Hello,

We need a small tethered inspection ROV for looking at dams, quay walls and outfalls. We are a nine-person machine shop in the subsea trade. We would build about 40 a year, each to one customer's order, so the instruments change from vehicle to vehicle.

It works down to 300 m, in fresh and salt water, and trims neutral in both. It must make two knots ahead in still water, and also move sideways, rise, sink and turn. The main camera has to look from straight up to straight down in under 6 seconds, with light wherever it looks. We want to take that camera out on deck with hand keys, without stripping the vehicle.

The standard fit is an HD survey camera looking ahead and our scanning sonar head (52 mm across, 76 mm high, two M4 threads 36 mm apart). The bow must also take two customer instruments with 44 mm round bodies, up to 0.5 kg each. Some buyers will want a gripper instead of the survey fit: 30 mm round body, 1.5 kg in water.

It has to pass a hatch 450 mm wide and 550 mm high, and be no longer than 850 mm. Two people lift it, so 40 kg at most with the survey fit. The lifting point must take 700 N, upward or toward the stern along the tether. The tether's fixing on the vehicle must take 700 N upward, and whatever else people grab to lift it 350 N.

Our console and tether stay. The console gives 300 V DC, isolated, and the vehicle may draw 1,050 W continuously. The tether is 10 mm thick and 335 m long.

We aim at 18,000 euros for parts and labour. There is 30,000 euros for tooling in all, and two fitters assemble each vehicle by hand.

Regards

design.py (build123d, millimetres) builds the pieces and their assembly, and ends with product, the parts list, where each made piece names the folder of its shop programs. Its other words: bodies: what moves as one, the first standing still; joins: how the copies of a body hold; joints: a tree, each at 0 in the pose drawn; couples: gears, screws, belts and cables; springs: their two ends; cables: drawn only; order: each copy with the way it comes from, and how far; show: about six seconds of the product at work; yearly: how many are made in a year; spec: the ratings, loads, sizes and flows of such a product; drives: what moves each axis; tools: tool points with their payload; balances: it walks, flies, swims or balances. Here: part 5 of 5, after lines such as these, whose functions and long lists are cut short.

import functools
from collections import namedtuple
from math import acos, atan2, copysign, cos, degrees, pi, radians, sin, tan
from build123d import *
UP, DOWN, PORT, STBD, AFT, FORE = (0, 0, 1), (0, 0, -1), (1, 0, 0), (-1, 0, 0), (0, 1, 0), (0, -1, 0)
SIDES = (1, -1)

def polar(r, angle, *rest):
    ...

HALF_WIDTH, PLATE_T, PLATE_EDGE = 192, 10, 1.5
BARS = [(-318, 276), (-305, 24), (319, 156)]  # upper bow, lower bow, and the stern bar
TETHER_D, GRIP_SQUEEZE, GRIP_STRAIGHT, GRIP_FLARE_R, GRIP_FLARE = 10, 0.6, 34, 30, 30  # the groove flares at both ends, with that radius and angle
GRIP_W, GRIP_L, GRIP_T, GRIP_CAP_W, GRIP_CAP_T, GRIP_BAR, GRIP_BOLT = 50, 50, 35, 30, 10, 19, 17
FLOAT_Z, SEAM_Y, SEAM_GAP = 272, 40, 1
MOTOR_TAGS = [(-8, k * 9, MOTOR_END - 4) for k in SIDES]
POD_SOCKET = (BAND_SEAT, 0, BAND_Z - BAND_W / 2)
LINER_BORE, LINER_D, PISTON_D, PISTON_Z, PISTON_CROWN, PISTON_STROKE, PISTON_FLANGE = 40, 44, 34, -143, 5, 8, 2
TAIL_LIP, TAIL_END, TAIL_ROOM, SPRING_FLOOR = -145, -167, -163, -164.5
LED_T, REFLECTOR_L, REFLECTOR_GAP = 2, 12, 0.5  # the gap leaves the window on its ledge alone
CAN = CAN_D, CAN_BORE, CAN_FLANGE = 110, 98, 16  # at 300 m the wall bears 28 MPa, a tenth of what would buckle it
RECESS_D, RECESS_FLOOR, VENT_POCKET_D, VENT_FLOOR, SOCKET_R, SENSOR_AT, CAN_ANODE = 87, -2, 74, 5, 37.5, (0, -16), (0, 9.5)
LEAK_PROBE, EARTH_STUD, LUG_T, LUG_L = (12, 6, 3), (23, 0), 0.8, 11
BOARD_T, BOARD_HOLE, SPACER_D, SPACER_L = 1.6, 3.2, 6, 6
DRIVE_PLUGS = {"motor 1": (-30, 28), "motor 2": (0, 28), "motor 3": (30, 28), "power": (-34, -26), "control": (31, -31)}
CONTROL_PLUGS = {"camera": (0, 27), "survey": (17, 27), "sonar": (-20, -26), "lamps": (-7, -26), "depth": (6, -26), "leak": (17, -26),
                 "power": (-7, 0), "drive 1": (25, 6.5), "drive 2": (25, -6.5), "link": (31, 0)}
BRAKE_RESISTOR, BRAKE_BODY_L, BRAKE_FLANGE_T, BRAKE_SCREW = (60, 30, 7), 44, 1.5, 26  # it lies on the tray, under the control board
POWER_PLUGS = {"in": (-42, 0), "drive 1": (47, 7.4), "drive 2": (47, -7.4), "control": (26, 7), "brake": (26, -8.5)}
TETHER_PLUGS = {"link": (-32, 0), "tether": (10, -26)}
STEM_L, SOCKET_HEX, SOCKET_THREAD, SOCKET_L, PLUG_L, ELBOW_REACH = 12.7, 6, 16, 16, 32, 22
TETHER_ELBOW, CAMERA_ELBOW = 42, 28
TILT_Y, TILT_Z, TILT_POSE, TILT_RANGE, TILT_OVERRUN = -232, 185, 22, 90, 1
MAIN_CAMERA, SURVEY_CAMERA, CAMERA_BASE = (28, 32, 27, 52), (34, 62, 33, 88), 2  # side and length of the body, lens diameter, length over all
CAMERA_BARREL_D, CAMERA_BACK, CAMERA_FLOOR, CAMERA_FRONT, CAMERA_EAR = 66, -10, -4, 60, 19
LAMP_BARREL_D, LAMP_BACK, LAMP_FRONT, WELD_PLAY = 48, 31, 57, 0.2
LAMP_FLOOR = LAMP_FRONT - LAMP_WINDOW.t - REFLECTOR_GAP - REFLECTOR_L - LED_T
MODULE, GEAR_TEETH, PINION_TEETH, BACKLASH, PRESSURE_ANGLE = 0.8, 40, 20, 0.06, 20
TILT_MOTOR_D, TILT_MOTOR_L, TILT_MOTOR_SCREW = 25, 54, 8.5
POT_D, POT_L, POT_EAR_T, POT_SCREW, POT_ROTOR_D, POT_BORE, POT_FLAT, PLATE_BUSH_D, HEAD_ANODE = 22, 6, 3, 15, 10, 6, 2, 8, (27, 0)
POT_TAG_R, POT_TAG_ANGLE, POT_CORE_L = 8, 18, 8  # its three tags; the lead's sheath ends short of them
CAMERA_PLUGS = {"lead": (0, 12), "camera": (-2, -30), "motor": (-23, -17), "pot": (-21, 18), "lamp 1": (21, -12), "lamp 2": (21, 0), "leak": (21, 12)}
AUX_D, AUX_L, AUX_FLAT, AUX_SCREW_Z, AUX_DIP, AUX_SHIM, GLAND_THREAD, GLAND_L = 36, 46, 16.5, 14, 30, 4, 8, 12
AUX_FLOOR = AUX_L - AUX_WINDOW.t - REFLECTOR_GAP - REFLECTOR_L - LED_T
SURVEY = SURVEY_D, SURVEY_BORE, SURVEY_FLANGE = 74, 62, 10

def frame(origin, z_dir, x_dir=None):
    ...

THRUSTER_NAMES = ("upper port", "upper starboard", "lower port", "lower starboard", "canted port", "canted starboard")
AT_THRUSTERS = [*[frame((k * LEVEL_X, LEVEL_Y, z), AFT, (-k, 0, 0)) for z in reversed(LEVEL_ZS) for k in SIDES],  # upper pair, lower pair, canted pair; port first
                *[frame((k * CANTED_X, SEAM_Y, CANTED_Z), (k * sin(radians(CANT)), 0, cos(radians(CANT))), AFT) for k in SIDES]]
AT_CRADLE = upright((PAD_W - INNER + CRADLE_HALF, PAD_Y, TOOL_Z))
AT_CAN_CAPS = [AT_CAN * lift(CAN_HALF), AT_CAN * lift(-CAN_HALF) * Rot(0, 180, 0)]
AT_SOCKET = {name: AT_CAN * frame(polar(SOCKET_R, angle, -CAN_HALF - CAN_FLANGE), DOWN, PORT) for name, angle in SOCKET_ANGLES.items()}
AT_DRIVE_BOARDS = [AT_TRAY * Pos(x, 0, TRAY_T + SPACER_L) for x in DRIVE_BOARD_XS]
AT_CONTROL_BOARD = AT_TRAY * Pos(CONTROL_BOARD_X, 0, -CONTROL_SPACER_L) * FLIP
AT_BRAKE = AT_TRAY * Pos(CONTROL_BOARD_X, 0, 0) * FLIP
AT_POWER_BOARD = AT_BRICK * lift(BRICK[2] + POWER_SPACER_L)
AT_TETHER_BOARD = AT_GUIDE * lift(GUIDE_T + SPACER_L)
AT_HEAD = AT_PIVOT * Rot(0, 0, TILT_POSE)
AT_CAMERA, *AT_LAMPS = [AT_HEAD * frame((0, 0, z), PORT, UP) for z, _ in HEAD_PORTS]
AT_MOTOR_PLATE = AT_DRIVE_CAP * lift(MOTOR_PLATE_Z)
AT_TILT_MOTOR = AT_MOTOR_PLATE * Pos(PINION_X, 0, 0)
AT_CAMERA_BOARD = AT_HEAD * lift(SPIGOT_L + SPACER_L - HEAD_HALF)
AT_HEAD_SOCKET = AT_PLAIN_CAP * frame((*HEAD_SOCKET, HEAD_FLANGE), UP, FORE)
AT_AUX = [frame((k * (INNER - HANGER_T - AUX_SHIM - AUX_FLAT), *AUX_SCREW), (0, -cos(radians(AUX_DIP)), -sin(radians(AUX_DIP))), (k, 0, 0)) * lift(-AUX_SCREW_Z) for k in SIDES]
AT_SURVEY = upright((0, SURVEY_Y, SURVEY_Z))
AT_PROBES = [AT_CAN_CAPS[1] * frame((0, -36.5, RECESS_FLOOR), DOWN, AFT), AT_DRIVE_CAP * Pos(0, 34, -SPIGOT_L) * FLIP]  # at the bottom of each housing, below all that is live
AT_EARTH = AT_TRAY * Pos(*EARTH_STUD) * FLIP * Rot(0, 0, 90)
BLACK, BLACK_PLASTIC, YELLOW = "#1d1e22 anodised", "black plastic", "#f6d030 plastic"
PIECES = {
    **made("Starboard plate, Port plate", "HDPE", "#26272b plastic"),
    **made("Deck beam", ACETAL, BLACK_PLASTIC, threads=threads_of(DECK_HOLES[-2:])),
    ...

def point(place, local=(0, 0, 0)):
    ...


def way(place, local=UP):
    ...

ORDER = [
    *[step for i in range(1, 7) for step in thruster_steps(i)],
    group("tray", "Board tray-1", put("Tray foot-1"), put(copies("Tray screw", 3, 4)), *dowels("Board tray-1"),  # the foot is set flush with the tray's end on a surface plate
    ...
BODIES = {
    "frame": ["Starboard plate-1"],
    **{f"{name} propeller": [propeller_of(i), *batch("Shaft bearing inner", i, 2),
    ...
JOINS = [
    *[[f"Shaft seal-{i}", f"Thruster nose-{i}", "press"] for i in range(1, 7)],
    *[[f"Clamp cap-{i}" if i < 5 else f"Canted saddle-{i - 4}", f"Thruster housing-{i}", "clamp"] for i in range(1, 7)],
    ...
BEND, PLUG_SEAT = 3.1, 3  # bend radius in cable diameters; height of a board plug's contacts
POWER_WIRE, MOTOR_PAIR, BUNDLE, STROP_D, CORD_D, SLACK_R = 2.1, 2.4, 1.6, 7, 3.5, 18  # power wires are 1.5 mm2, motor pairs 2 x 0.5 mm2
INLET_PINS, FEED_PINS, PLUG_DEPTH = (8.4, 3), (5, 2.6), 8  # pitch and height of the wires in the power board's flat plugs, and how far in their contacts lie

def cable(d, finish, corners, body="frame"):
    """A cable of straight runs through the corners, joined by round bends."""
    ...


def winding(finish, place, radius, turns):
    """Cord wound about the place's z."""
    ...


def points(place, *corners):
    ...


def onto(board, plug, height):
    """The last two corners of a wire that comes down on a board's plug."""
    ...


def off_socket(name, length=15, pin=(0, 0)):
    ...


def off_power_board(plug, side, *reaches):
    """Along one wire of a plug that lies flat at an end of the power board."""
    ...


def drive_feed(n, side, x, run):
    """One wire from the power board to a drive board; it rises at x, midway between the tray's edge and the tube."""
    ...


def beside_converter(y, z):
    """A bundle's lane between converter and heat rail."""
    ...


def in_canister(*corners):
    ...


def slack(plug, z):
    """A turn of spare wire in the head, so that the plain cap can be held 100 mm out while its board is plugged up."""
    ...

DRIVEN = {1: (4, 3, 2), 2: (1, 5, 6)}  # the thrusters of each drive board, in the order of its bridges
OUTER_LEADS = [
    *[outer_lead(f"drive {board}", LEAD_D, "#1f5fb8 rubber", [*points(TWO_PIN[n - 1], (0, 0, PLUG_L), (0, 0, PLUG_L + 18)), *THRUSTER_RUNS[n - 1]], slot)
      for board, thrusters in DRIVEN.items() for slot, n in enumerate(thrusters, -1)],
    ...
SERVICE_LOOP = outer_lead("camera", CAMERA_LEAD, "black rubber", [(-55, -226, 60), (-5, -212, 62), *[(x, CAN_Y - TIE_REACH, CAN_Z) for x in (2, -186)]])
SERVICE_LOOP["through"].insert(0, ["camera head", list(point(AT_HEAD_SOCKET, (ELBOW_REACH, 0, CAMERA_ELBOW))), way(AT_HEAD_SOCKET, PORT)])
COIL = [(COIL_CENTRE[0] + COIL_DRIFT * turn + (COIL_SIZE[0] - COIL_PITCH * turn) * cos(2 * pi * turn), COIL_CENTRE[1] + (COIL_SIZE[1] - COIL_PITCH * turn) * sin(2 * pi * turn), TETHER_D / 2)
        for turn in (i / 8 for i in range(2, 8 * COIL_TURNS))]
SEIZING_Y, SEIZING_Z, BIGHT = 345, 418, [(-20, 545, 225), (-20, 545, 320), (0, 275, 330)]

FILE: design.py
TETHER = cable(TETHER_D, "#e6c23c rubber", [*points(AT_SOCKET["tether"], *[(ELBOW_REACH + r, 0, TETHER_ELBOW) for r in (0, 45)]), (0, 60, 50),
                                            *[(0, BARS[2][0] - GRIP_BAR, z) for z in (55, 235)], *BIGHT, *[(0, SEIZING_Y - k * 70, SEIZING_Z) for k in SIDES], (20, 470, 250),
                                            *[(*p, TETHER_D / 2) for p in ((60, 440), (340, 395), (415, 530), (330, 670), (100, 670), (-300, 450))], *COIL])
STROP = cable(STROP_D, "#3a3c34 rubber", [(0, SEAM_Y + 16, 451), (0, 141, 453), *[(0, SEIZING_Y - k * 60, SEIZING_Z + (TETHER_D + STROP_D) / 2) for k in SIDES], (0, 520, 440)])
LASHINGS = [winding(YELLOW, frame((0, SEAM_Y, 442), PORT), 13, 6), winding("#3a3c34 rubber", frame((0, SEIZING_Y, SEIZING_Z + STROP_D / 2), AFT), 11, 8)]

MOTOR_LANES = {4: (28, 27), 3: (35, 28), 2: (29, 35), 1: (22, 36), 5: (12, 39), 6: (6, 42)}  # where the thrusters' pairs run
CANISTER_WIRES = [
    *[cable(POWER_WIRE, f"{colour} rubber", [*off_socket("tether", 11 - k, (-1.3 * k, 2)), *off_power_board("in", k, 10 + k, -PLUG_DEPTH)]) for k, colour in zip(SIDES, ("orange", "black"))],
    cable(POWER_WIRE, "green rubber", [*off_socket("tether", 28, (2.5, -1.5)), *points(AT_EARTH, (-LUG_L - 8, 0, 1.5), (-LUG_L, 0, 1.5))]),
    cable(MOTOR_PAIR, "red rubber", [*onto(AT_POWER_BOARD, POWER_PLUGS["control"], 16)[::-1], *onto(AT_CONTROL_BOARD, CONTROL_PLUGS["power"], 22)]),
    cable(MOTOR_PAIR, "white rubber", [*onto(AT_POWER_BOARD, POWER_PLUGS["brake"], 16)[::-1], *in_canister((64, 10, -43), (64, 27, -35), (64, 38, -26), (64, 40, -15.5)),
                                       point(AT_BRAKE, (-14, -BRAKE_RESISTOR[1] / 2, BRAKE_RESISTOR[2] / 2))]),
    *[drive_feed(1, k, x, [(x, -26 - 2.5 * k, 33 - 2 * k), (20, -26 - 2.5 * k, 33 - 2 * k)]) for k, x in zip(SIDES, (55, 58))],
    *[drive_feed(2, k, x, [(x, -23 - 2.5 * k, 26)]) for k, x in zip(SIDES, (62, 65))],
    *[cable(BUNDLE, "grey rubber", [*onto(AT_CONTROL_BOARD, CONTROL_PLUGS[f"drive {n}"], 13 + 2 * n)[::-1], *in_canister((x, -29, -36), (x, -43.5, -15), (x, -43.5, 10), (x, -31 + y, 21), *run),
                                    *onto(AT_DRIVE_BOARDS[n - 1], DRIVE_PLUGS["control"], 17)]) for n, x, y, run in ((1, 104, 12, [(20, -19, 21)]), (2, 109, 0, []))],
    cable(BUNDLE, "grey rubber", [*onto(AT_CONTROL_BOARD, CONTROL_PLUGS["link"], 15)[::-1], *in_canister((134, -5, -37), (142, -14, -24)), *onto(AT_TETHER_BOARD, TETHER_PLUGS["link"], 14)]),
    cable(BUNDLE, "violet rubber", [*off_socket("tether", 10, (-1, -2.5)), *in_canister((-96, 30, -20), *beside_converter(33, -19), (106, 37, -19), (112, 30, -34), (108, 5, -37), (122, 3, -37), (133, 0, -35), (143, -5, -31)),
                                    *onto(AT_TETHER_BOARD, TETHER_PLUGS["tether"], 14)]),
    *[cable(MOTOR_PAIR, "blue rubber", [*off_socket(f"drive {b}", 21 - 4 * i, (2.5 * (2 - i), 0)), *in_canister((-84, *MOTOR_LANES[n]), (point(board, plug).X - 14, *MOTOR_LANES[n])), *onto(board, plug, 26)])
      for b, board in enumerate(AT_DRIVE_BOARDS, 1) for i, n in enumerate(DRIVEN[b], 1) for plug in [DRIVE_PLUGS[f"motor {i}"]]],
    *[cable(BUNDLE, "grey rubber", [*start, *in_canister(*run), *onto(AT_CONTROL_BOARD, CONTROL_PLUGS[name], 15)]) for name, start, run in (
        ("camera", off_socket("camera", 12), [(-88, -35, -23), *beside_converter(-35, -23), (38, -34, -31), (48, -27, -37)]),
        ("lamps", off_socket("lamps", 12), [(-88, -35, -19), *beside_converter(-35, -19), (42, -35, -27), (46, -22, -35), (56, -12, -40), (62, 8, -41)]),
        ("survey", off_socket("survey", 12), [(-96, -29, -14), *beside_converter(-35, -15), (46, -36, -24), (51, -30, -33), (54, -20, -40), (84, -21, -41)]),
        ("sonar", off_socket("sonar", 12), [(-96, 23, 26), (-86, 27, 12), (-86, 28, -15), *beside_converter(35.5, -15), (44, 38, -22), (47, 33, -32)]),
        ("leak", points(AT_PROBES[0], (0, 0, LEAK_PROBE[2]), (0, 0, 8)), [(-97, 4, -25), (-90, 24, -27), *beside_converter(35, -26), (34, 34, -32), (42, 18, -42), (84, 18, -42)]),
        ("depth", points(AT_CAN_CAPS[1], *[(*SENSOR_AT, CAN_FLANGE - STEM_L - r) for r in (0, 14)]), [(-90, 22, -22), *beside_converter(35, -23), (38, 35, -30), (47, 22, -40), (74, 22, -40)]))]]
HEAD_WIRES = [
    cable(BUNDLE, "grey rubber", [*points(AT_HEAD_SOCKET, (0, 0, -STEM_L), (0, 0, -STEM_L - 37)), *onto(AT_CAMERA_BOARD, CAMERA_PLUGS["lead"], 16)], "camera head"),
    *[cable(BUNDLE, "grey rubber", [point(AT_CAMERA_BOARD, (*CAMERA_PLUGS[name], BOARD_T + PLUG_SEAT)), *slack(CAMERA_PLUGS[name], -76 + 5 * i), *points(AT_HEAD, *run), *end], "camera head")
      for i, (name, run, end) in enumerate((
        ("lamp 2", [], points(AT_LAMPS[1], (0, 0, LAMP_BACK - 5), (0, 0, LAMP_FLOOR))),
        ("lamp 1", [(24, 10, -58), (6, 28, -50), (-20, 20, -42), (-20, 20, 20), (-16, 16, 40), (21, 0, 60)], points(AT_LAMPS[0], (0, 0, LAMP_BACK - 10), (0, 0, LAMP_FLOOR))),
        ("leak", [(7, 30, -62), (-16, 30, -46), (-16, 30, 42)], points(AT_PROBES[1], (0, 0, 40), (0, 0, LEAK_PROBE[2]))),
        ("pot", [(-22, 14, -40), (-16, 14, 20), (-12, 12, 40)], points(AT_MOTOR_PLATE, (0, POT_TAG_R, -POT_L - 18), (0, POT_TAG_R, -POT_L - POT_CORE_L))),
        ("motor", [(-14, -24, -38)], points(AT_TILT_MOTOR, (-5, -4, -TILT_MOTOR_L - 20), (-5, -4, -TILT_MOTOR_L))),
        ("camera", [(10, -8, -42), (-20, 0, -38)], points(AT_CAMERA, (0, 0, CAMERA_BACK - 12), (0, 0, CAMERA_FLOOR)))))]]
PIGTAILS = [
    *[cable(BUNDLE / 2, f"{colour} rubber", points(AT_MOTOR_PLATE, (-k * BUNDLE / 2, POT_TAG_R, -POT_L - POT_CORE_L), polar(POT_TAG_R, 90 + k * POT_TAG_ANGLE, -POT_L)), "camera head")
      for k, colour in enumerate(("red", "white", "black"), -1)],
    *[cable(BUNDLE, f"{colour} rubber", points(t, *[(POD_SOCKET[0] - STEM_L - r, tag[1] / 6, POD_SOCKET[2]) for r in (0, 6)], (0, *tag[1:]), tag))
      for t in AT_THRUSTERS for colour, tag in zip(("red", "black"), MOTOR_TAGS)],
    *[cable(BUNDLE, f"{colour} rubber", points(lamp, (k, 0, GLAND_THREAD), (k, 0, AUX_FLOOR + LED_T / 2))) for lamp in AT_AUX for colour, k in zip(("red", "black"), SIDES)],
    cable(BUNDLE, "grey rubber", points(AT_SURVEY, (0, -23, STEM_L - SURVEY_FLANGE), (0, -23, 40), (0, -SURVEY_CAMERA[0] / 2, 40)))]

# Rails
#   300 V, 4.1 A at peak: the isolated, fused surface supply, tether, tether socket, power board (latching plug, fuse, filter, surge diode, bleed resistor), converter.
#     The console's stop switch cuts it, and with it every drive; the input is under 60 V after 8 s.
#     The tether's earth core runs from the console's insulation monitor to the tray's lug; tray screws and bond washers carry it on to both caps and the tube.
#     The command pair and both video pairs run, insulated for 600 V, to the tether board, which isolates and drives them.
#   48 V, 25 A: the power board's 15 A fuses feed each drive board (11.4 A at the thrusters' peak), and a 3 A fuse the control board (1.3 A; 2.1 A with a gripper for the survey fit).
#     There each wet outlet has a resettable fuse, and the controller a fuse and a hold-up capacitor of its own.
#     The rail floats, so that an earth fault draws under 0.5 mA. The control board measures it, drops RUN and has the console cut the supply.
#     What braking thrusters give back goes through the power board's chopper to the brake resistor, which holds the rail under 52 V.
#   12 V, 0.5 A:  a step-down on each drive board (gate drivers, comparators) and on the camera board (camera, tilt motor).
#   5 V, 0.5 A:   a step-down on the control board, for its 3.3 V and the tether board, whose line side has an isolated 5 V of its own.
#   3.3 V, 0.2 A: made on each drive, control, tether and camera board, for its controller, RS-485, sensors or optocouplers.
# Loads, with driver or input and cable
#   thrusters 4, 3, 2 and 1, 5, 6 (3.1 A): the bridges of drive boards 1 and 2, each chopped at 3.8 A by its comparator and fused at 5 A; blue pair, branch plug, blue lead, pigtails.
#     They run only while the control board holds RUN high, which its watchdog drops when the link is lost.
#   tilt motor (0.17 A, limited to 0.24 A), potentiometer, camera, two lamps (0.31 A each), leak probe: the camera board's bridge, inputs and dimmers; head wires.
#     The compass is on that board too, 200 mm from the nearest thruster bridge.
#   camera board and survey camera: eight-pin leads with 48 V, ground, RS-485 and video.
#   sonar or gripper (48 V, RS-485), two aux lamps (0.17 A each, dimmers), depth sensor (I2C), leak probe: the control board; canister wires and outer leads.
# Each RS-485 pair has a TVS array at every board plug that it passes, and like plugs on one board have the same pin-out
# A lead, a motor pair or a grey bundle is drawn as one cable with all its cores, and without the housing of its board plug
CABLES = [TETHER, STROP, *LASHINGS, SERVICE_LOOP, *OUTER_LEADS, *CANISTER_WIRES, *HEAD_WIRES, *PIGTAILS]


def spin(*turns):
    """Turns of the six propellers in the sense that drives ahead or down; the starboard ones are left-handed."""
    return {f"{name} thruster": 360 * n * (1 if i % 2 else -1) for i, (name, n) in enumerate(zip(THRUSTER_NAMES, turns))}


product = {
    "name": "Tethered inspection ROV",
    "yearly": 40,
    "pieces": PIECES,
    "bodies": BODIES,
    "joins": JOINS,
    "springs": [{"copy": f"Compensator spring-{i}", "from": ["frame", list(point(t, (0, 0, SPRING_FLOOR)))], "to": ["frame", list(point(t, (0, 0, PISTON_Z - PISTON_CROWN)))]}
                for i, t in enumerate(AT_THRUSTERS, 1)],
    "joints": [*[{"name": f"{name} thruster", "type": "hinge", "on": "frame", "moves": f"{name} propeller", "at": list(point(t)), "axis": way(t)} for name, t in zip(THRUSTER_NAMES, AT_THRUSTERS)],
               {"name": "camera tilt", "type": "hinge", "on": "frame", "moves": "camera head", "at": [0, TILT_Y, TILT_Z], "axis": list(PORT), "range": [-TILT_RANGE - TILT_POSE, TILT_RANGE - TILT_POSE]},
               {"name": "tilt motor", "type": "hinge", "on": "camera head", "moves": "tilt pinion", "at": list(point(AT_TILT_MOTOR)), "axis": list(PORT)}],
    "couples": [{"follows": "tilt motor", "drive": "camera tilt", "ratio": GEAR_TEETH / PINION_TEETH, "between": ["Tilt pinion-1", "Tilt gear-1"]}],
    "drives": [*[{"joint": f"{name} thruster", "by": [f"Thruster motor-{i}", f"Thruster motor output-{i}"], "rated": 0.65, "peak": 0.8, "speed": 9600, "brake": False}
                 for i, name in enumerate(THRUSTER_NAMES, 1)],
               # Weight asks 0.15 N m, seal and lead about 0.45 at 300 m; the peak is set by the current limit, and the gearhead's friction holds the head without power.
               {"joint": "camera tilt", "by": ["Tilt motor-1", "Tilt motor output-1"], "rated": 0.7, "peak": 1.0, "speed": 36, "brake": False}],
    "tools": [{"on": "Camera window-1", "at": list(point(AT_CAMERA, (0, 0, CAMERA_FRONT))), "payload_kg": 0},
              {"on": "Tool cradle-1", "at": list(point(AT_CRADLE)), "payload_kg": 1.5}],  # estimated: the gripper, in place of the survey fit
    "balances": True,
    "cables": CABLES,
    "order": ORDER,
    "show": [{"light": True, "seconds": 0.4},
             {"move": {**spin(0, 0, 0, 0, 3, 3), "camera tilt": 65}, "seconds": 1.5},
             {"move": {**spin(4, 4, 4, 4, 4, 4), "camera tilt": -TILT_POSE}, "seconds": 1.8},
             {"move": {**spin(7, 1, 7, 1, 6, 2), "camera tilt": -90}, "seconds": 1.5},
             {"move": {**spin(5, -1, 5, -1, 3, -1), "camera tilt": 0}, "seconds": 1.5}],
    "spec": {"grams": 34000, "size": [None, 2 * HALF_WIDTH, None], "volts": 300, "watts": 1050, "ip": 68,  # isolated direct current; sealed for 30 bar from outside
             "loads": [*[{"on": "Handle-1", "newtons": 700, "way": list(pull)} for pull in (UP, AFT)],  # twice its weight, by hand or on the tether
                       *[{"on": name, "newtons": 350, "way": list(UP)} for name in ("Upper bar-1", "Cross bar-1", "Stern bar-1")],
                       {"on": "Tether clamp-1", "newtons": 700, "way": list(UP)}]},
}
